Hi, I'd like us to build a robotic lawn mower for the web shop: no boundary wire, it finds its way by LiDAR, and people run it from an app. It's for gardens of up to 1,200 m², finished within a day. Plan on 60,000 a year. It has to sell at €999, so aim for about €370 factory cost without the charging station.

It travels by parcel carrier, and returns eat our margin. Keep it inside 700 x 500 x 320 mm and under 16.5 kg, and assume the carton gets dropped from 600 mm. Owners must be able to change blades and wheels at home with ordinary hand tools. They will also hose it down, so it needs IP66.

On the lawn it must climb 40% slopes, get over 20 mm path edges, and cut at any height from 25 to 60 mm, set from the app. Marketing has promised 2.67 hours on a charge, with an average draw of 62 W. It has to pass IEC 60335-2-107, which for you mostly means a stop button on top, and blades that stand still within two seconds of a stop or of someone lifting the machine. The charging station is already settled: it meets the mower at the front, centred 126.5 mm above the ground, and supplies 25.2 V at up to 4 A for a 21.6 V pack. How you build and source the rest is up to you.

## Design

**What the lawn and the parcel ask for**

I start with the slope. At 15.0 kg, a 40% climb takes 15.0 x 9.81 x 0.371 = 55 N, and I allow 13 N for rolling in grass. That is 68 N at the ground. The area comes next: a 220 mm cut at 0.69 m/s covers 0.15 m²/s. If a quarter goes on overlap and turns, the promised 2.67 hours mow about 1,100 m², so 1,200 m² takes two charges in a day.

The parcel argues for a compact body with nothing fragile standing out. The hose argues for one sealed box, with everything decorative outside it.

**Which end drives**

Two driven wheels that also steer, plus two free casters, need only two traction motors. I put the drive at the rear, because weight moves back on a climb. With two thirds of the weight on the driven pair, the centre of mass about 120 mm up and a 358 mm wheelbase, rear drive keeps about 109 N on those wheels. Front drive with the same share would keep about 73 N. The grip needed is then 0.62 of the wheel load instead of 0.93. The battery goes behind the axle to help.

The wheels are 221 mm across. Each must give 68 / 2 x 0.1105 = 3.8 N m, and the geared brushless motors are rated at 4 N m at 60 rpm, with 8 N m peak. The casters are 80 mm across. To roll over a 20 mm edge they need a push of 1.73 times their load, about 85 N, and the drives can push with 145 N at peak.

Switched off on a 40% slope without a brake, the mower could creep. Each wheel has to hold 55 / 2 x 0.1105 = 3.0 N m, and half as much again, 4.5 N m, because a mower standing askew loads one wheel more. So each motor carries a spring-closed brake of 0.1 N m on its own shaft, which the 60:1 gears turn into 6 N m at the wheel. It makes the motor 22 mm longer, and the two still end 12 mm apart.

**One disc, and how it moves**

Two 180 mm discs side by side would cut a wider strip, but they need a second motor, hub and shaft seal, and the factory cost is tight. I use one disc with six pivoting blades and a 220 mm cutting circle. Each blade pulls on its pivot with about 25 N at 3,000 rpm (2.7 g at 93.3 mm radius) and folds back when it meets a stone. The motor gives 0.2 N m continuously and drives the disc directly.

The motor sits in a cup that slides on two 8 mm steel rods. A stepper with a Tr8 x 2 screw raises it through 50 mm, so the blades run from 19.4 to 69.4 mm. The lift is rated at 100 N against a moving weight of about 20 N. The shallow thread should hold the height without a brake. An EPDM bellows closes the gap between cup and tub, and a lip seal closes the shaft.

**Where the water stops**

Sealing the outer shell would mean sealing round the wheels, the deck and every styling seam. Instead, a tub and an inner lid form the dry box, and shell, skirt and deck may get wet. The lid presses a silicone seal from 5 to 4 mm and stops hard on the groove's walls, held by 14 screws outside the seal. Screen and keys have their own small sealed room under the deck top, and the sensors outside the box are bought sealed.

The tub is PP-GF30. Nylon is stiffer, but it takes up water and costs more, so PA6-GF30 goes only where the drive bearings, bushes, guide rods or the disc need it: motor mounts, caster flanges, motor cup, lift bridge and cutting disc. Shell, skirt and deck are ASA for the sun. At 60,000 a year all of these are injection moulded. That asks for walls of about 3 mm, draft everywhere, and side cores for the motor tubes. Bearing, bush and press-fit rod seats are bored or reamed afterwards, because moulded bores would not hold the fit.

**The wheel's load path**

The wheel's middle stands well outboard of the tub, so I don't leave the load to the gearbox alone. A 6903 bearing in each mount's nose carries the shaft close behind its seal. The overhang still leaves a moment for the gearbox's own output bearing, which has to be tested. With three times the mower's weight on one wheel, the 16 mm seal track sees 441 N x 34 mm = 15.0 N m, or 37 MPa. A 12 mm hexagon drives the plastic rim. The bearing is pressed into the bare mount first, then the motor's shaft slides through and is bonded, so no pressing force passes through the gears.

**Seeing and touching**

A spinning LiDAR turret sees all round, but the deck's crown is at 271.5 mm, so a 50 mm turret standing on it breaks the 320 mm limit and is the first thing to snap in a dropped carton. I use a solid-state LiDAR behind the front wall, with a camera and a headlight beside it, all on one aluminium bracket.

A floating bumper shell would feel contact directly. It also needs a suspension and sensors, and it can shake loose in transit. The shell is fixed, and the controller reads contact from motor current and the inertial sensor. This saves parts, at the price of careful tuning.

**Power and stopping**

Eighteen 18650 cells, six in series and three in parallel, hold 18 x 3.6 x 3.0 = 194 Wh. At 62 W that lasts 3.1 hours; two in parallel would give only 2.1. Cells of 2.55 Ah would hold 165 Wh, which is just the promised 2.67 hours with a new pack run quite empty. LiDAR, camera, headlight and computing module take 16 W and the open wheel brakes 4 W, which leaves 42 W for wheels, cutter and the small loads.

The stop key moves a magnet over two Hall switches. Either switch, or both casters hanging, clears a latch that brakes the motors and opens their supply relay. It also cuts the current that holds the wheel brakes open. The disc with its blades has about 0.001 kg m² of inertia, so a braking torque of 0.2 N m stops it in about 1.6 s.

**Leads, assembly and service**

The charging leads run along the tub's right wall, and most signal leads along its left. The cutter's lead has a clip and a loop for the stroke. The deck's leads have loops too, so the lid lifts 120 mm with everything plugged in.

The tub comes first, with heat sink, grille, computing module and connectors. The cutter unit drops in from above with its rods already in place, and bellows, plate and guard follow from below. Then come the wheel drives, the main board, the seal, and the deck already built on its lid. The battery goes in from below, behind a hatch with six screws. Shell, rear panel, skirt, casters, wheels and disc close the build. An owner reaches a wheel by snapping off its cap and undoing one M6 screw with a hex key; each blade hangs on one cross-recessed screw.

**Check against the brief**

- Size: met, 635 x 445 x 287.5 mm over the wheel caps and the top ring, within 700 x 500 x 320 mm.
- Mass: met, 15.0 of 16.5 kg.
- Area: 1,200 m² in a day needs a recharge of up to 2.25 hours (9 Ah at 4 A) plus the final taper. To be tested.
- 40% slope: torque met straight up, 3.8 of 4 N m, if rolling takes no more than about 17 N; beyond that the motors draw on their 8 N m peak. Thick grass, turns on the slope and grip in the wet to be tested.
- 20 mm edge: force met, 85 of 145 N. Grip isn't shown: with 98 N on the driven wheels, a straight approach needs 85 / 98 = 0.87. So the controller must take edges aslant, one caster at a time, which needs about 0.43. Grip to be tested, and the cutter must be raised first.
- Cutting height: met, 19.4 to 69.4 mm for the 25 to 60 mm asked.
- 2.67 hours: met on paper with a new pack, and to be tested. 62 x 2.67 = 166 of 194 Wh leaves 15%. Should the wheel brakes' 4 W come on top of the 62 W, 66 x 2.67 = 176 Wh leaves 9%. A pack that has aged by more than its reserve falls short, so marketing has to be asked whether the promise means a new one. The 3.0 Ah cells cost more than those of 2.55 Ah.
- IP66 and the carton drop: to be tested.
- IEC 60335-2-107: missed for a lift by the grip, which can leave the casters down and the blades turning. The rest, with the two-second stop, to be tested.
- Charging station: met, port centred at 126.5 mm, six cells in series for 25.2 V.
- Blades and wheels changed at home: met, one M6 screw a driven wheel, three small screws and a clip a caster wheel, and one cross-recessed M4 screw a blade.
- No boundary wire, run from an app: LiDAR, Wi-Fi, Bluetooth and 4G are aboard. The software isn't shown, and has to be written and tried on real lawns.
- Cost: not costed. A priced parts list has to be held against the €370 before release. One cutter motor, free casters, the fixed shell and the PP tub serve it.

Weak spots that stay open:

- The grip is near the rear axle, so a lift there may leave the casters on the ground. The inertial sensor then has to notice it. A rear lift sensor must also clear the latch; how the fixed wheel mounts can carry one has to be worked out.
- The wheel brakes add cost, and draw current whenever the mower drives. Parked nose down on a 40% slope, the braked wheels carry only about 73 N and need a grip of 55 / 73 = 0.75; on wet grass that has to be tested, and if the mower slides, the tread must change.
- At the lowest cut the guard runs 8 mm above the ground and does not float, so bumps will catch it. The controller must stop the lift at 25 mm, where the guard runs 13.6 mm up, and raise the cutter when the wheel motors feel a bump.
- It reverses blind. So the controller must brake the disc first, and let the mower back up only when the cutter motor's Hall sensors show that the disc stands still, which costs mowing time. This control isn't in the model yet.
- The computing module's 8 W leaves through a small heat sink, which may run 30 to 50 K above the air. A plastic grille with 5 mm slots keeps fingers off; as it slows the air and gathers wet clippings, the module's temperature has to be tested with it clogged.
- The pack is over 100 Wh, so every parcel ships under the full dangerous-goods rules. Whether the shop's carrier takes them, and at what price, is still to be asked.

**Two changes the release waits for**

The rear lift sensor and the control that stops the disc before reversing are not in the model that follows. Both guard against injury, so they hold up the release.

design.py (build123d, millimetres) builds the pieces and their assembly, and ends with product, the parts list, where each made piece names the folder of its shop programs. Its other words: bodies: what moves as one, the first standing still; joins: how the copies of a body hold; joints: a tree, each at 0 in the pose drawn; stops: copies that meet at the end of a range; couples: gears, screws, belts and cables; rolls: how it runs on the floor; springs: their two ends; cables: drawn only; order: each copy with the way it comes from, and how far; show: about six seconds of the product at work; along: threaded on before the wire is fixed; slings: cloth or cord fast to two bodies; yearly: how many are made in a year; spec: the ratings, loads, sizes and flows of such a product; drives: what moves each axis; unit: two parts of one bought reducer or screw. Part 1 of 4:

FILE: design.py
"""Robotic lawn mower with LiDAR: +y is the direction of travel, and the rear axle lies at y = 0."""

import math
from functools import cache
from itertools import accumulate

from build123d import *


WALL = 3  # of all large mouldings
FILLET, ROOT = WALL / 2, 0.8  # the radius in the corner between two walls, and the radius or bevel at the foot of a boss or rib
SIDES = (1, -1)  # right, left

# Axes
WHEEL_R, WHEEL_X, WHEEL_W = 110.5, 173, 46  # WHEEL_X: the inner face
AXLE_Z = WHEEL_R
CASTER_X, CASTER_Y, CASTER_R, TRAIL, CASTER_DROP = 105, 382, 40, 24, 10
CUTTER_Y, CUT_R, BLADE_Z, STROKE = 162, 110, 69.4, 50

BOARD_T = 1.6  # of all circuit boards

# Thread-forming screws: diameter, pilot hole, clearance hole, boss
BIG, BIG_PILOT, BIG_CLEAR, BIG_BOSS = 4.2, 3.4, 4.8, 8.4
SMALL, SMALL_PILOT, SMALL_CLEAR, SMALL_BOSS = 2.9, 2.3, 3.4, 6.2
SEAL_WASHER = 1  # under the screws that pass a wall between wet and dry
SHUT_OFF = 4  # the least lean of faces on which steel shuts on steel
GATE_ROOM = 0.5  # for what is left of a gate on a rim that fits into another piece
GASKET_SHEET, GASKET = 2, 1.3  # closed-cell foam, and the height of the stops to which the screws squeeze it
FLOOR_SHEET, FLOOR_GASKET = 3, 1.6  # the same for the hatch and the heat sink: thicker foam follows the faces where they bow between the screws


# ---------------------------------------------------------------- shapes that many pieces share


def slope(degrees):
    return math.tan(math.radians(degrees))


def polar(r, degrees, centre=(0, 0)):
    return centre[0] + r * math.cos(math.radians(degrees)), centre[1] + r * math.sin(math.radians(degrees))


def about(centre, places):
    return [(centre[0] + x, centre[1] + y) for x, y in places]


def both(places):
    """Each place, and its twin on the left."""
    return [(side * x, *rest) for x, *rest in places for side in SIDES if x or side > 0]


def symmetric(half):
    """The whole outline from its right half."""
    return [*half, *[(-x, *rest) for x, *rest in reversed(half) if x]]


def oblong(x0, x1, y0, y1, r=0):
    return [(x0, y0, r), (x1, y0, r), (x1, y1, r), (x0, y1, r)]


def outline(corners, grow=0, z=0):
    """A face through corners (x, y, radius), grown all round by grow."""
    area = sum(a[0] * b[1] - b[0] * a[1] for a, b in zip(corners, [*corners[1:], corners[0]]))
    corners = list(corners if area > 0 else reversed(corners))
    spots, ends, edges = [Vector(c[0], c[1], z) for c in corners], [], []
    for k, corner in enumerate(corners):
        come, go = (spots[k] - spots[k - 1]).normalized(), (spots[(k + 1) % len(spots)] - spots[k]).normalized()
        turn = math.atan2(come.cross(go).Z, come.dot(go))
        out = Vector(come.Y + go.Y, -come.X - go.X).normalized()
        tip = spots[k] + out * (grow / math.cos(turn / 2))
        r = max(corner[2] + grow * math.copysign(1, turn), 0.5) if len(corner) > 2 and corner[2] else 0
        leg = r * abs(math.tan(turn / 2))
        ends.append((tip - come * leg, tip - out * math.copysign(r / math.cos(turn / 2) - r, turn), tip + go * leg, r))
    for k, (start, middle, end, r) in enumerate(ends):
        edges.append(Edge.make_line(ends[k - 1][2], start))
        if r:
            edges.append(Edge.make_three_point_arc(start, middle, end))
    return Face(Wire(edges))


def prism(corners, z0, z1, draft=0, grow=0):
    """The outline at z0, drawn to z1; it narrows on its way by draft degrees, and widens if they are negative."""
    if not draft:
        return Solid.extrude(outline(corners, grow, z0), (0, 0, z1 - z0))
    if draft < 0:
        return prism(corners, z1, z0, -draft, grow - abs(z1 - z0) * slope(draft))
    solid = Solid.extrude_taper(outline(corners, grow), (0, 0, abs(z1 - z0)), draft)
    return (solid if z1 > z0 else solid.mirror(Plane.XY)).translate((0, 0, z0))


def block(x0, x1, y0, y1, z0, z1):
    return prism(oblong(x0, x1, y0, y1), z0, z1)


def turned(profile, at=(0, 0)):
    """A section of corners (r, z, radius) turned about the upright through at."""
    return Solid.revolve(Plane.XZ * outline(profile), 360, Axis.Z).translate((at[0], at[1], 0))


def peg(d, z0, z1, at=(0, 0), draft=0, edge=0):
    """A round of diameter d at z1, where its edge has that radius; it widens toward z0 by draft degrees."""
    return turned([(0, z0), (d / 2 + abs(z1 - z0) * slope(draft), z0), (d / 2, z1, edge), (0, z1)], at)


def boss(d, foot, top, at=(0, 0), draft=0.7, root=ROOT):
    """A drafted round of diameter d at its top, which grows out of the face at foot with a bevelled root."""
    r, way = d / 2 + abs(top - foot) * slope(draft), math.copysign(1, top - foot)
    return turned([(0, foot - way), (r, foot - way), (r + root, foot), (r, foot + way * root), (d / 2, top), (0, top)], at)


def ring(inside, outside, z0, z1, at=(0, 0), draft=0):
    """A tube of these diameters at z1, whose wall thickens toward z0 by draft degrees."""
    more = abs(z1 - z0) * slope(draft)
    return turned([(inside / 2 - more, z0), (outside / 2 + more, z0), (outside / 2, z1), (inside / 2, z1)], at)


def pilot(d, mouth, floor, at=(0, 0)):
    """A cored hole with the least draft, of diameter d at half its depth."""
    return peg(d - abs(mouth - floor) * slope(0.6), mouth, floor, at, 0.6)


def seat(d, mouth, floor):
    """The flank of a moulded seat, with the least draft, for a shaft seal of diameter d, whose rubber case is sold 0.3 over size."""
    return [(d / 2 - 0.04 + abs(mouth - floor) * slope(0.6), mouth), (d / 2 - 0.04, floor)]


def bored(d, mouth, floor):
    """The flank of a bearing seat that is bored after moulding, 0.08 tight on a ring of diameter d."""
    return [(d / 2 - 0.04, mouth), (d / 2 - 0.04, floor)]


def rib(a, b, z0, z1, thick=1.4):
    """A drafted rib from a to b in plan, with its root at z0 and its edge at z1."""
    half = Vector(a[1] - b[1], b[0] - a[0]).normalized() * (thick / 2)
    return prism([(p[0] + s * half.X, p[1] + s * half.Y) for p, s in ((a, 1), (b, 1), (b, -1), (a, -1))], z1, z0, -0.7)


def along_y(shape):
    """Turns a shape drawn in (x, z, -y) into place."""
    return shape.rotate(Axis.X, 90)


def along_x(shape):
    """Turns a shape drawn in (y, z, x) into place."""
    return Plane.YZ * shape


def pair(*shapes):
    """Each shape, and its mirror image on the left."""
    return [copy for shape in shapes for copy in (shape, shape.mirror(Plane.YZ))]


def cut(*shapes):
    add(list(shapes), mode=Mode.SUBTRACT)


def keep(shape):
    add(shape, mode=Mode.INTERSECT)


def common(a, b):
    return Compound(a.intersect(b).solids())


def less(a, *tools):
    return Compound(a.cut(*tools).solids())


INSIDE, OUTSIDE = -1, 1


def corner_edges(shape, kind, z0=-math.inf, z1=math.inf):
    """The edges between these levels at which two faces meet in an inside or an outside corner."""
    sides = {}
    for face in shape.faces():
        for edge in face.edges():
            sides.setdefault(edge, []).append((face.normal_at(edge @ 0.5), edge % 0.5))
    bend = lambda first, second: first[0].cross(second[0]).dot(first[1])
    return [edge for edge, two in sides.items() if len(two) == 2 and bend(*two) * kind > 0.2 and z0 < (edge @ 0.5).Z < z1]


def rounded(shape, kind, r, **levels):
    solid = shape.solid()
    return solid.fillet(r, corner_edges(solid, kind, **levels))


# Sculpted covers are lofted between rails: style lines that run from the nose round the right side to the tail.


def loop(half):
    """A rail's stations all round, from those of its right half."""
    return [Vector(*p) for p in symmetric(half)]


def level(rail, z):
    return [Vector(p.X, p.Y, z) for p in rail]


def paces(rails):
    """The mean step along the rails from each station to the next."""
    return [sum((rail[(k + 1) % len(rail)] - rail[k]).length for rail in rails) / len(rails) for k in range(len(rails[0]))]


def stretch(rail, steps, first, last, smooth=True):
    """A rail between two stations; a smooth one runs on into its neighbours without a corner."""
    at, step = lambda k: rail[k % len(rail)], lambda k: steps[k % len(steps)]
    rate = lambda k: (at(k + 1) - at(k)) / step(k)
    way = lambda k: (rate(k) * step(k - 1) + rate(k - 1) * step(k)) / (step(k - 1) + step(k))
    ends = [way(first), way(last)] if smooth else [rate(first) * 2 - way(first + 1), rate(last - 1) * 2 - way(last - 1)]
    marks = [0, *accumulate(step(k) for k in range(first, last))]
    return Edge.make_spline([at(k) for k in range(first, last + 1)], ends, parameters=marks, scale=False)


def inset(rails, depth, hidden=lambda j, k: False):
    """The rails, moved in by depth square to the facets that meet at each station."""
    count, moved = len(rails[0]), []
    for j, rail in enumerate(rails):
        moved.append([])
        for k, point in enumerate(rail):
            sides = []
            for other in (j - 1, j + 1):
                facets = [(rails[other][k] - point).cross(rail[(k + way) % count] - point).normalized() * (way * (other - j)) for way in (1, -1)
                          if 0 <= other < len(rails) and not hidden(min(j, other), min(k, k + way) % count)]
                sides += [sum(facets, Vector()).normalized()] if facets else []
            normal = sum(sides, Vector()).normalized() if sides else Vector(0, -1, 0)
            moved[-1].append(point + normal * (depth / max(normal.dot(sides[0]) if sides else 1, 0.6)) * -1)
    return moved

# ---------------------------------------------------------------- shell, skirt and rear panel

HEM_Z, REAR_SEAM_Z = 68, 146
SEAM_Z, SEAM_FALL = 164, 0.0855  # the plane between shell and skirt: its height over the axle, and its fall toward the nose
ARCH_R, ARCH_BAND_R, ARCH_X = 120, 128, 213.5
CREASE_X = 189  # the crease that runs over each wheel arch
PORT_HALF, PORT_Z0, PORT_Z1, PORT_R = 78, 107, 146, 13

SEAM_PLAN = [(0, 474), (50, 472.5), (98, 466), (138, 450), (168, 423), (186, 389), (193, 344), (194.5, 285), (196, 225), (202, 172), (ARCH_X, 123)]
ARCH_ANGLES = [35, 55, 75, 95, 115, 135, 150, 160, 167]
TAIL_PLAN = [(160, -150.3), (120, -154.6), (62, -157), (0, -157.7)]
FLANK = [(0, 468.7, 145), (50, 467.3, 145), (97, 461, 146), (135.5, 446, 147), (165, 420, 150), (183, 386, 155), (190.7, 341, 162), (192.3, 284, 170), (193.6, 226, 178),
         (197.3, 176, 186), (203, 131, 196),
         (202.6, 107, 217), (202.4, 72.8, 239.6), (202.4, 33.6, 253.8), (202.4, -11.6, 257), (202.4, -58.4, 246), (202.4, -98.2, 221), (202.4, -121.2, 192),
         (202.4, -131, 166.4), (202.4, -135.2, 139.6)]
SHOULDER = [(0, 460.5, 164.5), (49, 459, 164.8), (95, 453.5, 165.8), (132, 440, 168.3), (160, 416, 173.5), (178, 383, 181), (186, 338, 191), (188, 283, 202.5),
            (188.5, 226, 216), (CREASE_X, 180, 227),
            *[(CREASE_X, y, z) for y, z in [(140, 238), (108, 250), (72, 263.3), (34, 272.5), (-12, 275), (-62, 264.5), (-105, 240), (-130, 209), (-140.5, 178),
                                            (-144.3, 140)]],
            *[(x, y, 140) for x, y in TAIL_PLAN]]
BROW_BAND = [(0, 447, 176.3), (48.5, 445.6, 176.6), (92.7, 440.3, 177.5), (127.8, 427.5, 179.5), (154.3, 405.4, 185), (171.3, 374.7, 191.5), (178.8, 333, 200),
             (180.3, 281.5, 210.3), (180, 226, 223.3), (179.2, 180, 234),
             (178.6, 140, 243.3), (178, 108, 252.5), (177.5, 72, 264.3), (177.2, 34, 273.4), (177, -12, 276), (177, -62, 265.8), (175.5, -105.8, 241.3),
             (172.5, -130.2, 214.2), (167, -142.3, 193), (158, -148.3, 170),
             (131, -151.8, 167), (96, -154.3, 165), (48, -155.9, 164), (0, -156.3, 164)]
STEP_FOOT = [(0, 432, 187), (48, 431, 187.3), (90, 426, 188), (123, 414, 189.5), (148, 394, 195.5), (164, 366, 201), (171, 328, 208.5), (172, 280, 217.5), (171, 226, 230),
             (169, 180, 240.5),
             (168, 140, 248), (167, 108, 254.7), (166, 72, 265), (165.5, 34, 274), (165, -12, 276.7), (165, -62, 266.7), (162, -106, 242.3), (156, -129.5, 219),
             (144, -139.5, 207), (125, -145.5, 198),
             (102, -148.5, 192.5), (72, -150.3, 189.3), (35, -151.3, 187.8), (0, -151.5, 187.5)]  # the step in the bonnet, which runs on as the edge of the rear scoop
STEP_RISE = [2.3, 2.3, 2.3, 2.3, 2.1, 1.6, 0.7]  # it fades out along the sides
NECK = [(0, 384, 228.5), (45, 382.5, 228.5), (80, 378, 228.7), (106, 368, 229.3), (123, 354, 230.5), (132, 337, 234), (135, 310, 240), (135, 272, 245), (135, 224, 250.5),
        (135, 180, 254.5),
        (135, 140, 257), (135, 108, 257.3), (135, 72, 255.5), (135, 34, 253), (135, -10, 252.5), (132, -48, 249.5), (124, -78, 241), (114, -96, 232), (101, -107, 226),
        (87, -114, 222.5),
        (71, -118, 220.5), (50, -121, 219), (25, -122.5, 218.3), (0, -123, 218)]  # the bonnet, carried on a little under the deck
DECK_GAP = [(0, 391), (50, 390), (92, 384.5), (122, 372.5), (139, 351), (144.8, 317), (146.8, 247), (146, 150), (144.6, 60), (142.4, -15), (138.4, -56), (130, -86),
            (114, -109), (87, -122.5), (48, -128.8), (0, -130)]

HEM_PLAN = [(0, 482.4), (50.5, 480.5), (100, 473.5), (141.5, 456), (172, 427), (189.5, 391), (196, 345), (198, 285), (199.5, 225), (204, 174), (214.5, 129)]  # the skirt, carried on down to z = 60
CHIN_Z, CHIN_LEAN = 97, 0.207
CHIN_PLAN = [(0, 477.5), (50, 475.8), (99, 469.2), (140.3, 453.6), (175, 429), (203, 395), (222, 340), (235, 250), (235, 150), (200, 60), (100, 30), (0, 25)]
PORT_MOUTH = symmetric([(PORT_HALF + 0.5, PORT_Z0, PORT_R), (PORT_HALF - 0.5, PORT_Z1, PORT_R)])
INSET_EDGE = symmetric([(181, 53), (142, 135, 52)])
INSET_SEAT_Y, INSET_SCREWS = -134, both([(60, 124), (142, 100)])
INSET_WALL, SEAT_WINDOW = 2.6, oblong(-52, 52, 78, 116, 8)
SEAT_RIB, SEAT_RIB_PLAY = 1.6, 0.5  # a push on the tail goes through the ribs of the inset's seat into the tub
CORNER_RIBS, CORNER_RIB_X, CORNER_RIB_TIP = [(166, 84), (152, 112)], 105, (136, -112)  # the outer end and height of each, their inner end, and their tip in plan
INSET_RIB = [(INSET_SCREWS[0][0], z) for z in (76, 116)]

DRUM_AT, DRUM_R, DRUM_TOP = (62, 247), 101.5, 273
SHELL_POSTS = [(169, 372, 174), (174, 158, 222), (160, -121, 208)]
SKIRT_SCREWS, PANEL_SCREW = [(150, 415), (184, 258), (197, 133)], (177, -125)
SKIRT_FLANGE, PANEL_TOP = 3.4, REAR_SEAM_Z - 0.4
PORT_EAR, PORT_EAR_Y = (86, 117), 456


def seam(y):
    return SEAM_Z - SEAM_FALL * y


def plan_prism(half, z0, z1, grow0=0, grow1=0):
    """An upright solid on a smooth outline, given by its right half."""
    wires = []
    for z, grow in ((z0, grow0), (z1, grow1)):
        points = level(loop(half), z)
        count, steps = len(points), paces([points])
        rail = [p + Vector(0, 0, grow).cross((points[(k + 1) % count] - points[k - 1]).normalized()) for k, p in enumerate(points)]
        wires.append(Wire([stretch(rail, steps, -(count // 4), count // 4), stretch(rail, steps, count // 4, count - count // 4)]))
    return Solid.make_loft(wires, ruled=True)


def lofted(rails, steps, spans, groups, z0, z1, smooth_from=0):
    """A solid whose faces are lofted through these groups of rails, span by span; its first and last rail are carried on to the levels z0 and z1."""
    wire = lambda rail, smooth: Wire([stretch(rail, steps, first, last, smooth) for first, last in spans])
    wires = [wire(rail, j >= smooth_from) for j, rail in enumerate(rails)]
    sole, crown = wire(level(rails[0], z0), not smooth_from), wire(level(rails[-1], z1), True)
    bands = [[sole, wires[0]], *[wires[a:b + 1] for a, b in groups], [wires[-1], crown]]
    return Solid(Shell([*[face for some in bands for face in Shell.make_loft(some, ruled=len(some) == 2).faces()], Face(sole), Face(crown)]))


@cache
def shell_body(depth):
    """The solid under the shell's outer face, or under a face that lies depth inside it."""
    arch = lambda x, r: [(x, *polar(r, angle, (0, AXLE_Z))) for angle in ARCH_ANGLES]
    across = lambda rail: rail + [(x, *rail[-1][1:]) for x, _ in TAIL_PLAN]
    foot = [Vector(x, y, seam(y)) for x, y in SEAM_PLAN[:-1]]
    under = lambda share: [tuple(p + (p - Vector(*q)) * share) for p, q in zip(foot, FLANK)]
    hem = under(0.7) + [(ARCH_X + 4, 107, 140)] + arch(ARCH_X + 4, ARCH_R - 8)
    edge = under(0.2) + [(ARCH_X, *polar(ARCH_BAND_R, 16.5, (0, AXLE_Z)))] + arch(ARCH_X, ARCH_BAND_R)
    rises = STEP_RISE + [0] * len(NECK)
    crest = [tuple(Vector(*p) + (Vector(*q) - Vector(*p)).normalized() * 4 + Vector(0, 0, rise)) for p, q, rise in zip(STEP_FOOT, NECK, rises)]
    rails = [loop(r) for r in (across(hem), across(edge), across(FLANK), SHOULDER, BROW_BAND, STEP_FOOT, crest, NECK)]
    count, nose, back, steps = len(rails[0]), len(SEAM_PLAN) - 1, len(FLANK) - 1, paces(rails[3:6])
    spans = [(-nose, nose), (nose, back), (back, count - back), (count - back, count - nose)]
    if depth:
        rails = inset(rails[:6] + rails[7:], depth, lambda j, k: j < 3 and back <= k < count - back)
    return lofted(rails, steps, spans, [(0, 1), (1, 3), (3, 5), (5, 6)] + [(6, 7)] * (not depth), 40, 320, smooth_from=4)


def under_seam(drop=0):
    """All that lies under the shell's lower edge."""
    return along_x(prism([(-220, 0), (540, 0), (540, seam(540) - drop), (60, seam(60) - drop), (60, REAR_SEAM_Z - drop), (-220, REAR_SEAM_Z - drop)], -280, 280))


def wheel_way():
    """The room that the arches leave for the wheels."""
    return along_x(peg(2 * ARCH_R, -280, 280, (0, AXLE_Z)))


def port_way(grow=0.2):
    return along_y(prism(PORT_MOUTH, -540, -440, 0, grow))


def deck_way():
    """The shell's opening, through which the deck passes."""
    return plan_prism(DECK_GAP, 195, 340, 1.5, -1).fuse(peg(2 * DRUM_R - 1.4, 195, 340, DRUM_AT, 1.3))


def make_shell():
    with BuildPart() as shell:
        add(shell_body(0))
        cut(shell_body(WALL))
        add([common(peg(BIG_BOSS, 260, z, (x, y), 0.7), shell_body(WALL / 2)) for x, y, z in both(SHELL_POSTS)])
        cut(*[common(pilot(BIG_PILOT - 0.15, z - 1, z + 27, (x, y)), shell_body(WALL / 2)) for x, y, z in both(SHELL_POSTS)])
        for tool in (under_seam(), wheel_way(), port_way(), deck_way()):
            cut(tool)
    return shell.part


@cache
def skirt_body(depth):
    top = [(x, y, seam(y)) for x, y in [*SEAM_PLAN[:-1], (ARCH_X, 121)]]
    levels = [[(x, y, 60) for x, y in HEM_PLAN], [tuple(Vector(*p) * 1.06 - Vector(x, y, 60) * 0.06) for p, (x, y) in zip(top, HEM_PLAN)]]
    wires = []
    for half in levels:
        rail = [Vector(*p) for p in symmetric(half[::-1])]
        ways = [(rail[min(k + 1, len(rail) - 1)] - rail[max(k - 1, 0)]) for k in range(len(rail))]
        rail = [p + Vector(-way.Y, way.X).normalized() * depth for p, way in zip(rail, ways)]
        if half is not levels[0]:
            rail = [Vector(p.X, p.Y, seam(p.Y) + 4) for p in rail]
        steps, end = paces([[Vector(*p) for p in symmetric(HEM_PLAN[::-1])]]), rail[0]
        back = Vector(end.X + 4, 100, 60 if half is levels[0] else seam(100) + 4)
        corners = [rail[-1], Vector(-back.X, back.Y, back.Z), back, end]
        wires.append(Wire([stretch(rail, steps, 0, len(rail) - 1, False), *map(Edge.make_line, corners, corners[1:])]))
    chin = plan_prism(CHIN_PLAN, 55, 170, (55 - CHIN_Z) * CHIN_LEAN - depth, (170 - CHIN_Z) * CHIN_LEAN - depth)
    return common(Solid.make_loft(wires, ruled=True), chin)


def skirt_seat(y):
    return seam(y) - SKIRT_FLANGE + 0.6


def skirt_screw_ways(z0=100):
    return [turned([(0, z0), (4.7 + (skirt_seat(y) - z0) * slope(1), z0), (4.7, skirt_seat(y)), (BIG_CLEAR / 2, skirt_seat(y)), (BIG_CLEAR / 2, seam(y) + 1),
                    (0, seam(y) + 1)], (x, y)) for x, y in both(SKIRT_SCREWS)]


def make_skirt():
    open_middle = prism(symmetric([(191, 90), (190, 130, 30), (177, 186, 60), (174, 374, 25), (97, 450, 6), (96, 500)]), 100, 180)
    with BuildPart() as skirt:
        add(skirt_body(0))
        cut(rounded(common(skirt_body(WALL), under_seam(SKIRT_FLANGE)), OUTSIDE, FILLET, z0=115, z1=140))
        cut(common(skirt_body(WALL), open_middle))
        add([common(along_y(peg(SMALL_BOSS, -480, -PORT_EAR_Y, at, 0.7)), skirt_body(WALL / 2)) for at in both([PORT_EAR])])
        keep(under_seam())
        cut(block(-280, 280, 0, 520, 0, HEM_Z), wheel_way(), block(-280, 280, 0, ARCH_R, 0, AXLE_Z - 3), port_way())
        cut(*skirt_screw_ways(), *[along_y(pilot(SMALL_PILOT, -PORT_EAR_Y, -PORT_EAR_Y - 11.5, at)) for at in both([PORT_EAR])])
    return skirt.part


@cache
def tail_body(depth):
    wires = []
    for z, tuck in ((58, 4.6), (104, 1), (150, 0)):
        band_y = -math.sqrt(ARCH_BAND_R ** 2 - (z - AXLE_Z) ** 2) + depth * 0.45
        curve = [Vector(x, y + tuck + depth, z) for x, y in symmetric([(CREASE_X - depth * 0.4, SHOULDER[len(FLANK) - 1][1]), *TAIL_PLAN])]
        side = [(ARCH_X - depth * 0.92, band_y), (ARCH_X + 7 - depth, band_y + 28)]
        corners = [curve[-1], *[Vector(-x, y, z) for x, y in side], *[Vector(x, y, z) for x, y in side[::-1]], curve[0]]
        wires.append(Wire([Edge.make_spline(curve), *map(Edge.make_line, corners, corners[1:])]))
    return Solid.make_loft(wires)


def panel_screw_ways(z0=PANEL_TOP - 4):
    return [peg(BIG_CLEAR, z0, REAR_SEAM_Z + 40, at) for at in both([PANEL_SCREW])]


def under_panel_top(drop=0):
    """All that lies under the top of the rear panel, which has the least draft."""
    top = [(y, PANEL_TOP - drop + (y - PANEL_SCREW[1]) * slope(0.6)) for y in (-80, -200)]
    return along_x(prism([(-200, 0), (-80, 0), *top], -280, 280))


def seat_ribs():
    """The ribs on the right. Two level ones cradle the tub's corner and keep the panel out of the wheel; an upright one passes through the seat and backs the inset."""
    root = INSET_SEAT_Y + WALL / 2
    blade = lambda a, b, y: along_y(rib(a, b, -root, -y, SEAT_RIB))
    level_ones = [common(blade((CORNER_RIB_X, z), (end, z), CORNER_RIB_TIP[1]), prism([(0, root), (end, root), CORNER_RIB_TIP, (0, CORNER_RIB_TIP[1])], z - WALL, z + WALL))
                  for end, z in CORNER_RIBS]
    tub, plate = tub_body(-SEAT_RIB_PLAY), inset_plate(-20, INSET_WALL + SEAT_RIB_PLAY)
    return [*[less(shape, tub) for shape in (*level_ones, blade(*INSET_RIB, root + 8))], less(blade(*INSET_RIB, root - 20), plate)]


def make_rear_panel():
    open_middle = prism(symmetric([(0, -146), (150, -141, 10), (168, -117), (230, -117), (230, -60)]), 100, 180)
    with BuildPart() as panel:
        add(tail_body(0))
        cut(common(tail_body(WALL), under_panel_top(WALL).fuse(open_middle)))
        add(common(along_y(prism(INSET_EDGE, -INSET_SEAT_Y - WALL, 170, -1, 2.6)), tail_body(WALL / 2)))
        cut(along_y(prism(INSET_EDGE, -INSET_SEAT_Y, 170, -1)), along_y(prism(SEAT_WINDOW, 120, 140)))
        keep(under_panel_top())
        cut(block(-280, 280, -200, 0, 0, HEM_Z), wheel_way(), *panel_screw_ways(), *[along_y(peg(SMALL_CLEAR, 125, 140, at)) for at in INSET_SCREWS])
        # the upright corners and those on both sides of the inset's recess, then those under the top
        fillet(corner_edges(panel.part, INSIDE, z0=HEM_Z + 5, z1=PANEL_TOP - WALL - 2), FILLET)
        fillet(corner_edges(panel.part, INSIDE, z0=PANEL_TOP - WALL - 2), ROOT)
        add(pair(*seat_ribs()))
        fillet(corner_edges(panel.part, INSIDE, z0=HEM_Z + 5, z1=INSET_RIB[1][1] + 1), ROOT)
    return panel.part


INSET_RAILS = [[(300, -128, 20), (285, -128, 90), (260, -130, 150), (220, -134, 190), (160, -143, 205), (110, -151, 205), (55, -156, 205), (0, -157, 205)],
               [(192, -139.5, 30), (174.8, -143.8, 68), (161.8, -148, 95), (151.8, -150.6, 115), (134, -153, 131), (108, -155.1, 135.7), (55, -157, 135.7),
                (0, -157.4, 135.7)],
               [(181, -133, 30), (162, -141, 68), (153, -145, 88), (146, -147.8, 101), (133, -150.5, 111.5), (112, -152, 114.5), (55, -153.5, 114.5), (0, -154, 114.5)],
               [(170, -131, 22), (150, -131, 22), (130, -131, 22), (112, -131, 22), (95, -131, 22), (78, -131, 22), (40, -131, 22), (0, -131, 22)]]  # beyond the opening, its edge, the crease, and under the hem


def inset_plate(y0, y1):
    """The inset's faceted face, drawn forward from y0 to y1."""
    rails = [[Vector(x, y + y0, z) for x, y, z in symmetric(half)] for half in INSET_RAILS]
    wires = [Wire([stretch(rail, paces(rails[1:3]), 0, len(rail) - 1, False)]) for rail in rails]
    slabs = [Solid.extrude(Shell.make_loft(two, ruled=True).faces()[0], (0, y1 - y0, 0)) for two in zip(wires, wires[1:])]
    return slabs[0].fuse(*slabs[1:])


def make_rear_inset():
    roots = [153.9 if z > 110 else 146.3 for _, z in INSET_SCREWS]
    with BuildPart() as plate:
        add(inset_plate(0, INSET_WALL))
        keep(along_y(prism(INSET_EDGE, 120, 170, 0, -0.1)))
        cut(block(-280, 280, -200, 0, 0, HEM_Z))
        add([along_y(peg(SMALL_BOSS, root, -INSET_SEAT_Y, at, 0.7)) for at, root in zip(INSET_SCREWS, roots)])
        cut(*[along_y(pilot(SMALL_PILOT, -INSET_SEAT_Y, root - 1.5, at)) for at, root in zip(INSET_SCREWS, roots)])
    return plate.part


# ---------------------------------------------------------------- deck

LID_TOP = 206
CROWN_Z, CROWN_R, CROWN_RIM = 271.5, 1500, 4.5
GRIP_Y, GRIP_Z, GRIP_R = -12, 281.4, 720  # the raised band round the grip is part of a sphere
DECK_FOOT = [(0, 388.5), (50, 387.5), (91, 382), (120.5, 370.5), (138, 349.5), (144.2, 317), (146.3, 247), (145.4, 150), (144, 60), (141.6, -15), (137.6, -56), (129.3, -85.5),
             (113.4, -108.3), (86.6, -121.8), (48, -128.1), (0, -129.3)]
DECK_SILL = [222, 222, 222, 223, 225, 227, 228, 228, 228, 228, 228, 228, 223, 215, 211.5, 210]  # where the wall leaves the shell
DECK_WAIST = [(0, 380), (49, 379), (89, 374), (117.5, 363), (135.5, 344), (142, 316), (144.3, 247), (143.4, 150), (141.8, 60), (138, -10), (131.8, -42), (120, -66),
              (102, -81), (78, -88), (42, -91.5), (0, -92.5)]
DECK_BROW = [(0, 390), (50, 389), (91.5, 383.5), (121, 371.5), (137.5, 350), (143, 317), (145.3, 247), (144.4, 150), (143.5, 60), (142.4, -15), (138.5, -54), (127, -81),
             (108, -96), (82, -103.5), (45, -107.5), (0, -108.7)]
WAIST_Z, WAIST_RISE = 237, 0.047  # a plane: its height over the axle, and its rise toward the nose
DECK_POSTS, DECK_POST_Z = both([(60, -70), (120, -15), (125, 120), (116, 332)]), 251  # the rear pair carries the grip
DECK_DRAINS = (10, 105)  # the deck is a splash room over the sealed lid: all that is electric in it is sealed, and water leaves by these notches
GROOVE_ANGLE, GRIP_PITCH, BROW_PITCH, INLAY_X = 45, 6, 12, 126  # the slanting grooves of grip and brow, with their pitch across the deck, and the seam of its middle panel

BEZEL = oblong(-73, 87, 222.5, 254.6, 3)
LIDAR_AT, LIDAR_W, LIDAR_H, LIDAR_FACE = (-33, 239), 70, 27, 377
CAMERA_AT, CAMERA_FACE, LAMP_AT = (36, 244), 368, (75, 247.5)

CONSOLE_X, STOP_Y, SCREEN_Y, KEYS_Y = -81, 195, 243, 285
STOP_PLAN, STOP_TRAVEL, STOP_PINS, STOP_WELL_Z = oblong(-34, 34, -20, 20, 7), 5, [(-22, 0), (22, 0)], 259
STOP_SPRING, SPRING_D, SPRING_WIRE = 12, 12.5, 0.9
STOP_PIN, STOP_GUIDE_Z0, STOP_GUIDE_Z1, STOP_DRAIN = 6, 248.5, 268.5, (-29, -14)  # long guides, in which the pins run in silicone grease with PTFE, let the key go down square when it is struck on a corner
STOP_MAGNET_Z = 265.5  # south pole down: 14 mT at the switches when released, over 40 when pressed
SCREEN = oblong(CONSOLE_X - 33, CONSOLE_X + 33, SCREEN_Y - 23, SCREEN_Y + 23, 3)
KEYS_X, KEY = [CONSOLE_X + 17 * (k - 1.5) for k in range(4)], 13
KEY_BOARD_Z, KEY_BOARD_HOLES = 253, about((CONSOLE_X, 0), both([(39, 226), (0, 269.5), (39, 302), (0, 302)]))
KEYPAD_Z, KEYPAD_BEAD = 262, 1.2  # the edge of the keypad's frame, and the height of the bead that the board's screws press against it
KEY_FRAME = oblong(KEYS_X[0] - 10.5, KEYS_X[-1] + 10.5, KEYS_Y - 10.5, KEYS_Y + 10.5, 4)
KEYPAD_PEGS, KEYPAD_PEG = about((CONSOLE_X, KEYS_Y), both([(29, 10.2)])), 2  # they locate the keypad in holes of the board
RING_SCREWS = [polar(66, 60 + 90 * k) for k in range(4)]
SPEAKER_AT, STRIP_LEAD = polar(74, -80, DRUM_AT), (-55.2, 0)


def at_console(places):
    return [(CONSOLE_X + x, *rest) for x, *rest in places]


# The console is a sealed room round screen and board: a wall under the deck top, shut by a gasket and a cover. The stop key's well and guides stay outside
CONSOLE_Z, CONSOLE_WALL = 246, 1.6
CONSOLE_ROOM = at_console([(-46, 218.8, 2), (-9.5, 218.8, 3), (-9.5, 184, 3), (9.5, 184, 3), (9.5, 218.8, 3), (69, 218.8, 4), (69, 310, 4), (-46, 310, 2)])
CONSOLE_SCREWS = at_console([(-52.3, 236), (-43.5, 212), (0, 177.2), (43.5, 212), (75.8, 236), (75.8, 300), (0, 316.8), (-52.3, 288)])
CONSOLE_PLAN = at_console([(-57.8, 206.5, 10), (-13.5, 206.5, 3), (-13.5, 171.5, 8), (13.5, 171.5, 8), (13.5, 206.5, 3), (81.5, 206.5, 10), (81.5, 314, 6), (11, 314, 4),
                           (5, 322.5, 4), (-5, 322.5, 4), (-11, 314, 4), (-50, 314, 4), (-57.8, 294, 10)])
CONSOLE_WINDOW, CONSOLE_GASKET_HOLES = at_console(oblong(-44, 67, 221, 308, 3)), [(at, 6.5) for at in CONSOLE_SCREWS]
CONSOLE_ENTRY, CONSOLE_VENT = at_console([(54, 255), (54, 290)])
CONSOLE_LEADS = [((0.5, 4), 3.2), ((0, -1.5), 1), ((0, -5), 1.6)]  # place and diameter
COVER_Z = CONSOLE_Z - GASKET - WALL


def crown(x):
    return CROWN_Z - CROWN_R + math.sqrt(CROWN_R ** 2 - x ** 2)


def vault(drop=0):
    """All that lies under the deck's crown, lowered by drop."""
    a, b = Vector(-240, -200, crown(240) - drop), Vector(240, -200, crown(240) - drop)
    foot = [b, Vector(b.X, b.Y, 150), Vector(a.X, a.Y, 150), a]
    return Solid.extrude(Face(Wire([Edge.make_three_point_arc(a, (0, a.Y, CROWN_Z - drop), b), *map(Edge.make_line, foot, foot[1:])])), (0, 680, 0))


@cache
def grip_dome(drop=0):
    return common(Solid.make_sphere(GRIP_R - drop, Plane((0, GRIP_Y, GRIP_Z - GRIP_R), (0, 0, -1), (1, 0, 0))), block(-160, 160, -125, 110, 220, 300))


def waist(y):
    return WAIST_Z + WAIST_RISE * y


@cache
def deck_body(depth):
    foot, belt = [(x, y, LID_TOP - 12) for x, y in DECK_FOOT], [(x, y, waist(y)) for x, y in DECK_WAIST]
    leans = [(z - LID_TOP) / (b[2] - LID_TOP) if k < 9 else 0.012 if k > 10 else 0.2 for k, (z, b) in enumerate(zip(DECK_SILL, belt))]
    sill = [(f[0] + (b[0] - f[0]) * lean, f[1] + (b[1] - f[1]) * lean, z) for f, b, z, lean in zip(foot, belt, DECK_SILL, leans)]
    brow = [(x, y, crown(x) - CROWN_RIM + 0.8) for x, y in DECK_BROW]
    rails = [loop(r) for r in (foot, sill, belt, brow)]
    count, steps = len(rails[0]), paces(rails[2:])
    if depth:
        rails = inset(rails, depth)
        rails[2] = [Vector(p.X, p.Y, waist(p.Y)) for p in rails[2]]
    return lofted(rails, steps, [(-3, 3), (3, 7), (7, 12), (12, count - 12), (count - 12, count - 7), (count - 7, count - 3)], [(0, 1), (1, 2), (2, 3)], 180, 290)


def drum(depth):
    return peg(2 * (DRUM_R - depth), 190, DRUM_TOP - depth, DRUM_AT, 1.3)


def bezel_way(grow):
    return along_y(prism(BEZEL, -355, -400, 1, grow + 0.45))


def bezel_opening():
    return along_y(prism(BEZEL, -355, -400, -1))


def make_deck_wall():
    with BuildPart() as wall:
        add(deck_body(0))
        add(drum(0))
        cut(deck_body(WALL), peg(2 * (DRUM_R - WALL), 185, 280, DRUM_AT, 1.3))
        keep(vault(CROWN_RIM))
        cut(block(-200, 200, -200, 450, 100, LID_TOP), bezel_opening(), *[block(-200, 200, y - 6, y + 6, LID_TOP, LID_TOP + 2) for y in DECK_DRAINS])
        cut(*[along_y(prism(oblong(x - 0.9, x + 0.9, 257, 262), -400, -(381 - (x / 100) ** 2 * 7 + 1.5))) for x in range(-66, 70, 6)])
    return wall.part


def make_sensor_bezel():
    (lx, lz), (cx, cz), (hx, hz) = LIDAR_AT, CAMERA_AT, LAMP_AT
    funnel = lambda grow, y0, y1: along_y(Solid.make_loft([outline(oblong(cx - 15, cx + 15, cz - 8, cz + 6.5, 2), grow, -y0).outer_wire(),
                                                           outline(oblong(cx - 31, cx + 31, cz - 20, cz + 8.5, 2), grow, -y1).outer_wire()], ruled=True))
    with BuildPart() as bezel:
        add(common(deck_body(0), bezel_way(0)))
        add(common(deck_body(WALL), along_y(prism(oblong(-78, 92, 217.5, 252, 3), -400, -355))))
        cut(deck_body(WALL + 1.4))
        add(common(funnel(2, CAMERA_FACE, 386), deck_body(WALL / 2)) & bezel_way(-0.4))
        cut(funnel(0, CAMERA_FACE, 386))
        cut(along_y(prism(oblong(lx - LIDAR_W / 2, lx + LIDAR_W / 2, lz - LIDAR_H / 2, lz + LIDAR_H / 2, 3), -370, -390, -1, 0.3)),
            along_y(prism(oblong(hx - 6, hx + 6, hz - 3.8, hz + 3.8, 1.5), -368, -390, -2, 0.2)))
    return bezel.part


@cache
def deck_top_body(depth):
    hollow = Solid.make_loft([outline(oblong(-x, x, y, 240, r), 0, z - 1.15 * depth).outer_wire() for x, y, r, z in ((118, 45, 45, 266), (140, -66, 88, 285))], ruled=True)
    with BuildPart() as body:
        add(vault(depth))
        add(less(grip_dome(depth), hollow))
        if depth:
            add(drum(depth))
        keep(plan_prism(DECK_BROW, 242, 290, 0.3 - depth, -0.9 - depth))
        if depth:
            add(less(drum(depth), plan_prism(DECK_BROW, 180, 290, -0.4, -0.4)))
        else:
            add(drum(0))
    return body.part


def at_stop(shape):
    return shape.translate((CONSOLE_X, STOP_Y, 0))


def key_plan(x):
    return oblong(x - KEY / 2, x + KEY / 2, KEYS_Y - KEY / 2, KEYS_Y + KEY / 2, 3)


def deck_grooves():
    slanting = lambda x, y, wide, long: block(0, long, -wide / 2, wide / 2, 260, 290).rotate(Axis.Z, GROOVE_ANGLE).translate((x, y, 0))
    round_drum = peg(2 * DRUM_R + 10, 250, 295, DRUM_AT)
    grip = less(Compound([slanting(x, -120, 1.6, 243) for x in range(-304, 100, GRIP_PITCH)]), grip_dome(0.6), block(-320, -150, -130, 60, 250, 295), block(150, 320, -130, 60, 250, 295))
    brow = less(Compound([slanting(x, 346 - max(x - 60, 0) * 0.7, 3, 75) for x in range(-132, 110, BROW_PITCH)]), vault(0.7), round_drum)
    seams = less(Compound([block(side * INLAY_X - 0.4, side * INLAY_X + 0.4, 74, end, 260, 290) for side, end in zip(SIDES, (DRUM_AT[1], 340))]), vault(0.4), round_drum)
    return grip, brow, seams

def make_deck_top():
    console_pilot = lambda x, y: pilot(SMALL_PILOT, CONSOLE_Z - GASKET, STOP_WELL_Z - 2.5 if y < STOP_Y else crown(x) - 2.8, (x, y))
    with BuildPart() as top:
        add(deck_top_body(0))
        cut(vault(CROWN_RIM))
        cut(deck_top_body(WALL))
        # the stop key's well, the keypad's frame, the console's wall, posts and the loudspeaker's seat
        under = [at_stop(prism(STOP_PLAN, STOP_WELL_Z - 2.5, 275, -1, 3)), less(prism(KEY_FRAME, KEYPAD_Z, 275, -1), prism(KEY_FRAME, KEYPAD_Z, 275, 1, -2)),
                 less(prism(CONSOLE_ROOM, CONSOLE_Z, 275, -0.6, CONSOLE_WALL), prism(CONSOLE_ROOM, CONSOLE_Z, 275, 0.6))]
        under += [peg(SMALL_BOSS, 275, KEY_BOARD_Z + BOARD_T, at, 0.7) for at in KEY_BOARD_HOLES] + [peg(BIG_BOSS, 280, DECK_POST_Z, at, 0.7) for at in DECK_POSTS]
        under += [peg(SMALL_BOSS, 275, CONSOLE_Z - GASKET, at, 0.6) for at in CONSOLE_SCREWS]
        add([*[common(shape, deck_top_body(2)) for shape in under], ring(40.4, 43.6, DRUM_TOP - 2, DRUM_TOP - WALL - 2.5, SPEAKER_AT)])
        # openings for keys and screen, holes, and the sound slots round the drum
        cut(at_stop(prism(STOP_PLAN, STOP_WELL_Z, 280, -1, 0.5)), less(prism(SCREEN, 260, 280, 0, 0.15), vault(1.5)),
            *[prism(key_plan(x), 262.5, 280, 0, 0.4) for x in KEYS_X])
        cut(less(block(CONSOLE_X - 4, CONSOLE_X + 4, SCREEN_Y, SCREEN[2][1] + 0.15 + GATE_ROOM, 260, 280), vault(1.5)))  # a pocket for the window's gate
        cut(prism(SCREEN, 260, 280, 0, -5), at_stop(peg(3, 250, 262, STOP_DRAIN)), peg(14, 265, 280, DRUM_AT), peg(4, 265, 280, *about(DRUM_AT, [STRIP_LEAD])),
            *[pilot(SMALL_PILOT, KEY_BOARD_Z, crown(at[0]) - 2.2, at) for at in KEY_BOARD_HOLES], *[console_pilot(*at) for at in CONSOLE_SCREWS],
            common(Compound([pilot(BIG_PILOT - 0.1, DECK_POST_Z, 276, at) for at in DECK_POSTS]), deck_top_body(2)),
            *[peg(SMALL_CLEAR, 268, 275, at) for at in about(DRUM_AT, RING_SCREWS)], peg(34, 268, 275, SPEAKER_AT),
            *[block(DRUM_R - 8, DRUM_R + 2, -3, 3, DRUM_TOP - 1.4, 275).rotate(Axis.Z, angle).translate((*DRUM_AT, 0)) for angle in range(-90, 140, 20)])
        cut(*deck_grooves())
        # the stop key's guides
        add([at_stop(peg(9.4, STOP_WELL_Z - 1, end, at, 0.7)) for at in STOP_PINS for end in (STOP_GUIDE_Z0, STOP_GUIDE_Z1)])
        cut(*[at_stop(peg(STOP_PIN + 0.4, STOP_GUIDE_Z1, STOP_GUIDE_Z0, at, 0.6)) for at in STOP_PINS])
    return top.part


def make_console_cover():
    top = COVER_Z + WALL
    with BuildPart() as cover:
        add(prism(CONSOLE_PLAN, COVER_Z, top))
        # ribs, which stiffen it and lead the gasket into its place
        add([*[rib((CONSOLE_X - 43, y), (CONSOLE_X + 66, y), top - 1, top + 3.5, 1.6) for y in (222.3, 270, 306.7)],
             *[rib((CONSOLE_X + x, 222.3), (CONSOLE_X + x, 306.7), top - 1, top + 3.5, 1.6) for x in (-20, 20)]])
        cut(peg(20, COVER_Z, top, CONSOLE_ENTRY), peg(12, COVER_Z, top, CONSOLE_VENT), *[peg(SMALL_CLEAR, COVER_Z, top, at) for at in CONSOLE_SCREWS])
    return cover.part


def make_console_gasket():
    return flat(CONSOLE_PLAN, GASKET_SHEET, CONSOLE_GASKET_HOLES, [CONSOLE_WINDOW])


def make_panel_ring():
    top = 287.5 - DRUM_TOP
    with BuildPart() as panel:
        add(turned([(DRUM_R, 0), (DRUM_R - 0.2, 6, 0.8), (74.5, top, 3), (59, 10.6), (59.1, 3), (61, 3), (61.2, 8.6, 1.2), (74.4, top - 2.4, 1.2), (DRUM_R - 2.5, 4.2, 1.2),
                    (DRUM_R - 2.4, 0)]))
        add([peg(SMALL_BOSS, 11, 0, at, 0.7) for at in RING_SCREWS])
        cut(*[pilot(SMALL_PILOT, 0, 9.5, at) for at in RING_SCREWS])
    return panel.part


def make_light_ring():
    with BuildPart() as light:
        add(turned([(56.3, 1.5), (62, 1.5), (62, 3), (58.8, 3), (58.6, 10.4), (54.1, 10.2), (54.2, 8.6), (56.1, 8.6)]))
    return light.part


def make_panel_cap():
    badge = oblong(-33, 33, -13, 13, 10)
    with BuildPart() as cap:
        add(turned([(51.8, 0), (61.5, 0), (61.5, 1.5), (54, 1.5, 0.5), (53.8, 10.2), (0, 10.2), (0, 8.2), (51.6, 8.2, 1)]))
        add(prism(badge, 10.2, 14, 15))
        cut(prism(badge, 8.2, 12, 15, -1.6))
        fillet(corner_edges(cap.part, INSIDE), ROOT)
        cut(peg(2, 0, 2, STRIP_LEAD))
    return cap.part


def make_stop_key():
    body = lambda depth: common(prism(STOP_PLAN, STOP_WELL_Z + STOP_TRAVEL - depth, 285, 2, -depth), vault(depth - 8.5).translate((-CONSOLE_X, -STOP_Y, 0)))
    seat = STOP_WELL_Z + STOP_SPRING
    with BuildPart() as key:
        add(body(0))
        fillet(key.faces().sort_by(Axis.Z)[-1].edges(), 3)
        cut(body(2.4))
        fillet(corner_edges(key.part, INSIDE), 1.2)
        add(common(peg(11, 280, STOP_MAGNET_Z, draft=0.7), body(1.2)))
        fillet(corner_edges(key.part, INSIDE), ROOT)
        spokes = [rib(polar(5.2, 90 * k, at), polar(7.4, 90 * k, at), 278, seat, 1.4) for at in STOP_PINS for k in range(4)]
        add([common(shape, body(1.2)) for shape in spokes])
        add([peg(STOP_PIN, crown(CONSOLE_X + at[0]) + 7.2, STOP_GUIDE_Z0, at, 0.6) for at in STOP_PINS])
        cut(*[pilot(SMALL_PILOT, STOP_GUIDE_Z0, STOP_GUIDE_Z0 + 10, at) for at in STOP_PINS], peg(8.2, STOP_MAGNET_Z, STOP_MAGNET_Z + 3),
            peg(7, STOP_MAGNET_Z, 275.6, draft=0.7, edge=ROOT))
    return key.part


def make_stop_spring():
    with BuildPart() as spring:
        add(ring(SPRING_D - 2 * SPRING_WIRE, SPRING_D, 0, STOP_SPRING))
    return spring.part


def make_display_window():
    with BuildPart() as window:
        add(prism(SCREEN, 255, 280))
        keep(vault())
        cut(vault(1.5))
    return window.part


def make_keypad():
    board, crest = KEY_BOARD_Z + BOARD_T, KEYPAD_Z + KEYPAD_BEAD
    with BuildPart() as keypad:
        add(prism(KEY_FRAME, board, KEYPAD_Z, 0, 1.4))
        cut(prism(KEY_FRAME, board, KEYPAD_Z - 1, 0, -2))
        add(less(prism(KEY_FRAME, KEYPAD_Z, crest, 20, -0.1), prism(KEY_FRAME, KEYPAD_Z, crest, -20, -1.9)))  # the sealing bead
        add([common(prism(key_plan(x), KEYPAD_Z, 280, 1), vault(-2.4)) for x in KEYS_X] + [peg(4, KEYPAD_Z, board + 5.5, (x, KEYS_Y)) for x in KEYS_X])
        add([peg(KEYPAD_PEG - 0.2, board, KEY_BOARD_Z - 1, at, 2) for at in KEYPAD_PEGS])
    return keypad.part


PORT_BACK, PORT_KINK, PORT_THROAT = 436, 464, symmetric([(33, 115.5, 5), (33, 137.5, 5)])
PORT_MID, CONTACT_X, CONTACT_Y = (PORT_Z0 + PORT_Z1) / 2, 26, 427.5
PORT_LEAN = 11  # degrees


def port_plane(y):
    return Plane((0, y, PORT_MID), (1, 0, 0), (0, -1, -slope(PORT_LEAN)))


def behind_kink():
    """All that lies behind the port's widest section."""
    return port_plane(PORT_KINK) * block(-200, 200, -100, 100, 0, 120)


def port_mouth(y, grow, narrower=0):
    """The mouth's outline in the leaning plane at y, grown all round and drawn in at both sides."""
    corners = [(x - math.copysign(narrower, x), (z - PORT_MID) / math.cos(math.radians(PORT_LEAN)), r) for x, z, r in PORT_MOUTH]
    return (port_plane(y) * outline(corners, grow)).outer_wire()


def port_funnel(share):
    """The solid inside the funnel's outer face (share 0), its inner face (share 1), or a face between them."""
    throat = along_y(outline(PORT_THROAT, 2.2 * (1 - share), 2.5 * (1 - share) - PORT_BACK)).outer_wire()
    return Solid.make_loft([port_mouth(484 + 2 * share, -0.2 - 2 * share), port_mouth(PORT_KINK + 1.6 * share, 0.1 - 3 * share), throat], ruled=True)


def ear_slab(x0, x1, y0, y1):
    """The room between the upper and lower face of the right ear, along which the mould's halves shut on each other."""
    half = lambda y: 4 + (y - 450) * slope(SHUT_OFF)
    return along_x(prism([(y, PORT_EAR[1] + side * half(y)) for y, side in ((y0, -1), (y1, -1), (y1, 1), (y0, 1))], x0, x1))


def make_charging_port():
    def nose(y, z):
        corners = [(95, y - 5.6, z), (95, 400, z), (-95, 400, z), (-95, y - 5.6, z)]
        return Wire([Edge.make_three_point_arc(corners[-1], (0, y, z), corners[0]), *map(Edge.make_line, corners, corners[1:])])

    (ex, ez), block_plan = PORT_EAR, oblong(-17, 17, PORT_MID - 7.5, PORT_MID + 7.5, 1.5)
    ear = [(68, 470), (80.4, 470), (80.7, PORT_EAR_Y), (ex + 5, PORT_EAR_Y), (ex + 5, PORT_EAR_Y - 2.5), (78.6, PORT_EAR_Y - 2.5), (78.3, 462.8), (68, 462.8)]
    with BuildPart() as port:
        add(port_funnel(0))
        keep(Solid.make_loft([nose(478.6, 100), nose(468.4, 152)], ruled=True))
        add(pair(common(common(prism(ear, ez - 6, ez + 6), ear_slab(60, 100, 450, 470)), behind_kink())))
        cut(port_funnel(1))
        add([along_y(prism(block_plan, -PORT_BACK + 1, -PORT_BACK - 7, 2)),
             *[along_y(peg(SMALL_BOSS, 1 - PORT_BACK, -CONTACT_Y, (side * CONTACT_X, PORT_MID), 0.7)) for side in SIDES]])
        # the two catches beside the sensor, which the dock's tongue meets
        catch = [((20.4, -9), (20.4, 9), 6), ((28.6, -9), (28.6, 9), 4), ((20.4, 2), (28.6, 2), 4)]
        add(pair(*[along_y(rib(*about((0, PORT_MID), (a, b)), 1 - PORT_BACK, -PORT_BACK - high)) for a, b, high in catch]))
        cut(along_y(prism(block_plan, 3 - PORT_BACK, -PORT_BACK - 5, 1, -2)), *pair(along_y(prism(oblong(37, 69, PORT_MID - 7, PORT_MID + 7, 6), -480, -425))))
        cut(*pair(along_y(peg(8.4, -450, -430, (8, PORT_MID))), along_y(pilot(SMALL_PILOT, -CONTACT_Y, 1.4 - PORT_BACK, (CONTACT_X, PORT_MID))),
                  along_y(peg(SMALL_CLEAR, -PORT_EAR_Y, -450, PORT_EAR))))
    return port.part


# ---------------------------------------------------------------- chassis

TUB_PLAN = [(-149, -128, 40), (149, -128, 40), (149, 420, 60), (-149, 420, 60)]
RIM_Z, SEAL_H, FLANGE = 160, 4, 18
LID_Z = RIM_Z + SEAL_H
REAR_FLOOR, FRONT_FLOOR, CUTTER_ROOF, SHELF_Z, SIDE_X = 74, 110, 124, 151, 119
BAY, BAY_ROOF = oblong(-87, 87, -104.5, -30.5, 5), 148
TOWER_Z, MAGNET_ROOM, MAGNET_ROOF = 153, 11, 160.8  # the inner top of each caster's tower, and the dome on it in which the stem's magnet rises to its Hall board
CASTERS = both([(CASTER_X, CASTER_Y)])
CASTER_SCREWS = [polar(24, 98 + 120 * k) for k in range(3)]  # on the right; turned by 22 degrees, so that a straight driver passes the rod
LID_LUGS = [*[((149, y), 0) for y in (-58, 93, 198, 304)], (polar(60, 56, (89, 360)), 56), ((40, 420), 90), ((70, -128), -90)]  # on the right: a place on the wall, and the way outward
LID_REACH = 12  # from there to the screw
LID_SCREWS = both([polar(LID_REACH, way, at) for at, way in LID_LUGS])
HATCH_SCREWS = both([(99.5, -18), (0, -13), (99.5, -105.5), (0, -114)])
HATCH_PLAN = symmetric([(0, -123, 300), (109, -114, 9), (109, -10, 9), (0, -3, 300)])
PLATE_SCREWS, PLATE_Z = both([(45, 370), (63, 438)]), 105.5
PORT_NICHE, NICHE_ROOF, PORT_LEAD = oblong(-22, 22, 386, 440, 6), 133.5, (0, 401)  # where the port's leads are plugged in, above the port plate
SINK_AT, SINK_PLAN, SINK_SCREWS = (19.5, 318.5), oblong(-69.5, 69.5, -30.5, 30.5, 12), both([(57, 19), (57, -19)])
HATCH_WINDOW, HATCH_BAND, HATCH_EAR = oblong(-93, 93, -106, -25, 6), 4, 7  # the gasket is a narrow band round its window, with an ear on each of the hatch's stops
SINK_GASKET_WINDOW = oblong(-50, 50, -26, 26, 4)
HATCH_GASKET_HOLES, SINK_GASKET_HOLES = [(at, 8) for at in HATCH_SCREWS], [(at, 6) for at in SINK_SCREWS]
SINK_WINDOW, MODULE_POSTS, MODULE_Z = oblong(-47, 47, -21, 21, 4), both([(40, 14), (40, -14)]), 118.7
GRILLE_Z, GRILLE_RIM, GRILLE_SCREWS = 98, 107, both([(57, 0)])  # the grille's floor, 2 under the heat sink's fins, and the top of its rim
CHIP_PLAN, CHIP_Z = oblong(-22, 22, -14, 14, 2), FRONT_FLOOR - FLOOR_GASKET + 0.8  # the computing module's warm face, over its 1 mm thermal pad
MOUNT_X, MOUNT_SCREWS = 148, both([(35, 24), (35, -24)])
MOUNT_PILOT, GLAND_D, GLAND_W, GLAND_LEAD = 61.4, 65.2, 3.3, 2  # each motor mount's spigot, the room for its O-ring 61 x 2.4, and the length of the 20 degree cone before it
SHELF_X, SHELF_RISE = 112, 5  # the ribbed fields beside the hatch
BOARD_Z, BOARD_HOLES = 159, both([(82, -99), (82, -37), (0, -99), (0, -37)])
HALL_HOLES, HALL_POST = [(0, -11), (0, 11)], 8
BATTERY_LEAD, SOCKET_THREAD = (73, -76), 16
VENT_AT = (38, 402)  # sheltered by the port plate
CLIP_AT, CLIP_Z, CLIP_REACH = (70, 60), 136.5, 9  # the screw of the clip that relieves the cutter's lead

# The lift, about the cutter's axis
GUIDES, LIFT_AT, HOME_AT = both([(56, 0)]), (0, -52), (0, 47)
LEGS, LEG_Z, BRIDGE_Z = both([(40, -58), (46, 44)]), 141, 216
CLAMP_SCREWS = [polar(67, 22.5 + 45 * k) for k in range(8)]
BEAD, BEAD_GAP, BEAD_GROOVE, BEAD_RADII = 2.6, 1.5, 0.6, (31.7, 61)  # the bellows ends in two round beads, which are squeezed into grooves of cup and tub across this gap
CUP_FLOOR, MOTOR_Z, CUP_PLATE, CUP_TOP, SLEEVE_TOP, HOME_TOP = 96, 107, 186, 204, 212, 223
GUIDE_Z0, GUIDE_Z1, GUIDE_CHAMFER = 126.5, 229.5, 0.8
GUIDE_BORE, GUIDE_SOCKET = 7.94, 8.1  # the rods are pressed into the bridge, and enter the tub like two dowels


def at_cutter(places):
    return about((0, CUTTER_Y), places)


def bead_groove(r, z):
    return ring(2 * r - BEAD - 0.2, 2 * r + BEAD + 0.2, z, z + BEAD_GROOVE)


def at_lugs(*shapes):
    """Each shape, drawn with +x outward, at each of the lid's screws."""
    return pair(*[shape.rotate(Axis.Z, way).translate((*at, 0)) for at, way in LID_LUGS for shape in shapes])


def side_bay(depth):
    """The room round the right motor tube, which has draft toward the wheel and toward the ground."""
    return common(prism([(SIDE_X, -44), (240, -46.2), (240, 52.2), (SIDE_X, 50)], SHELF_Z + 8, 30, -1, depth),
                  along_y(prism([(100, 20), (240, 20), (240, SHELF_Z + 2 + depth), (100, SHELF_Z - 0.4 + depth)], -100, 220)))


def tub_body(depth):
    cheek = prism([(36, 4), (104, 76), (220, 76), (220, -80), (36, -80)], CUTTER_ROOF + 4, 60, 30, 2.3 - depth)
    with BuildPart() as body:
        add(prism(TUB_PLAN, RIM_Z + 2 * depth - 1, REAR_FLOOR + depth, 1, -depth))
        cut(less(prism(oblong(-200, 200, 46, 274), CUTTER_ROOF + depth, 60, -2, depth), *pair(cheek)), block(-200, 200, 200, 500, 55, FRONT_FLOOR + depth))
        cut(*pair(side_bay(depth)), prism(BAY, BAY_ROOF + depth, 60, -1, depth), *[peg(28 + 2 * depth, 60, TOWER_Z + depth, at, 1) for at in CASTERS])
        cut(prism(symmetric([(78, 12, 8), (102, 60)]), REAR_FLOOR + 5 + depth, 70, -25, depth * 0.7), prism(PORT_NICHE, NICHE_ROOF + depth, 60, -1, depth),
            *pair(prism(oblong(SHELF_X, 230, -200, -40, 3), REAR_FLOOR + SHELF_RISE + depth, 60, -2, depth * 1.1)))
    return body.part


def motor_tube():
    """The right tube that takes a wheel motor, with its four screw bosses and the fin before it."""
    places = about((0, AXLE_Z), MOUNT_SCREWS)
    return [along_x(shape) for shape in [peg(69.6, SIDE_X - 2.2, MOUNT_X, (0, AXLE_Z), 0.6), *[peg(9, SIDE_X - 2.2, MOUNT_X, at, 0.7) for at in places],
                                         rib((44, REAR_FLOOR + 6), (44, AXLE_Z + 34.5), SIDE_X - 2, MOUNT_X, 1.8)]]


def motor_webs():
    """They tie the screw bosses to the right tube."""
    return [along_x(rib((0.95 * y, AXLE_Z + 0.95 * z), (0.78 * y, AXLE_Z + 0.78 * z), SIDE_X - 2, MOUNT_X, 2)) for y, z in MOUNT_SCREWS]


def motor_bores():
    r, mouth = MOUNT_PILOT / 2 + 0.1, MOUNT_X - GLAND_LEAD
    lip, floor = GLAND_D / 2 + GLAND_LEAD * slope(20), mouth - GLAND_W
    bore = turned([(0, SIDE_X - 8), (r - 0.35, SIDE_X - 8), (r, floor), (GLAND_D / 2 - 0.03, floor), (GLAND_D / 2, mouth), (lip, MOUNT_X), (lip, MOUNT_X + 1), (0, MOUNT_X + 1)], (0, AXLE_Z))
    return [along_x(shape) for shape in [bore, *[pilot(BIG_PILOT - 0.1, MOUNT_X + 1, SIDE_X - 1.5, at) for at in about((0, AXLE_Z), MOUNT_SCREWS)]]]
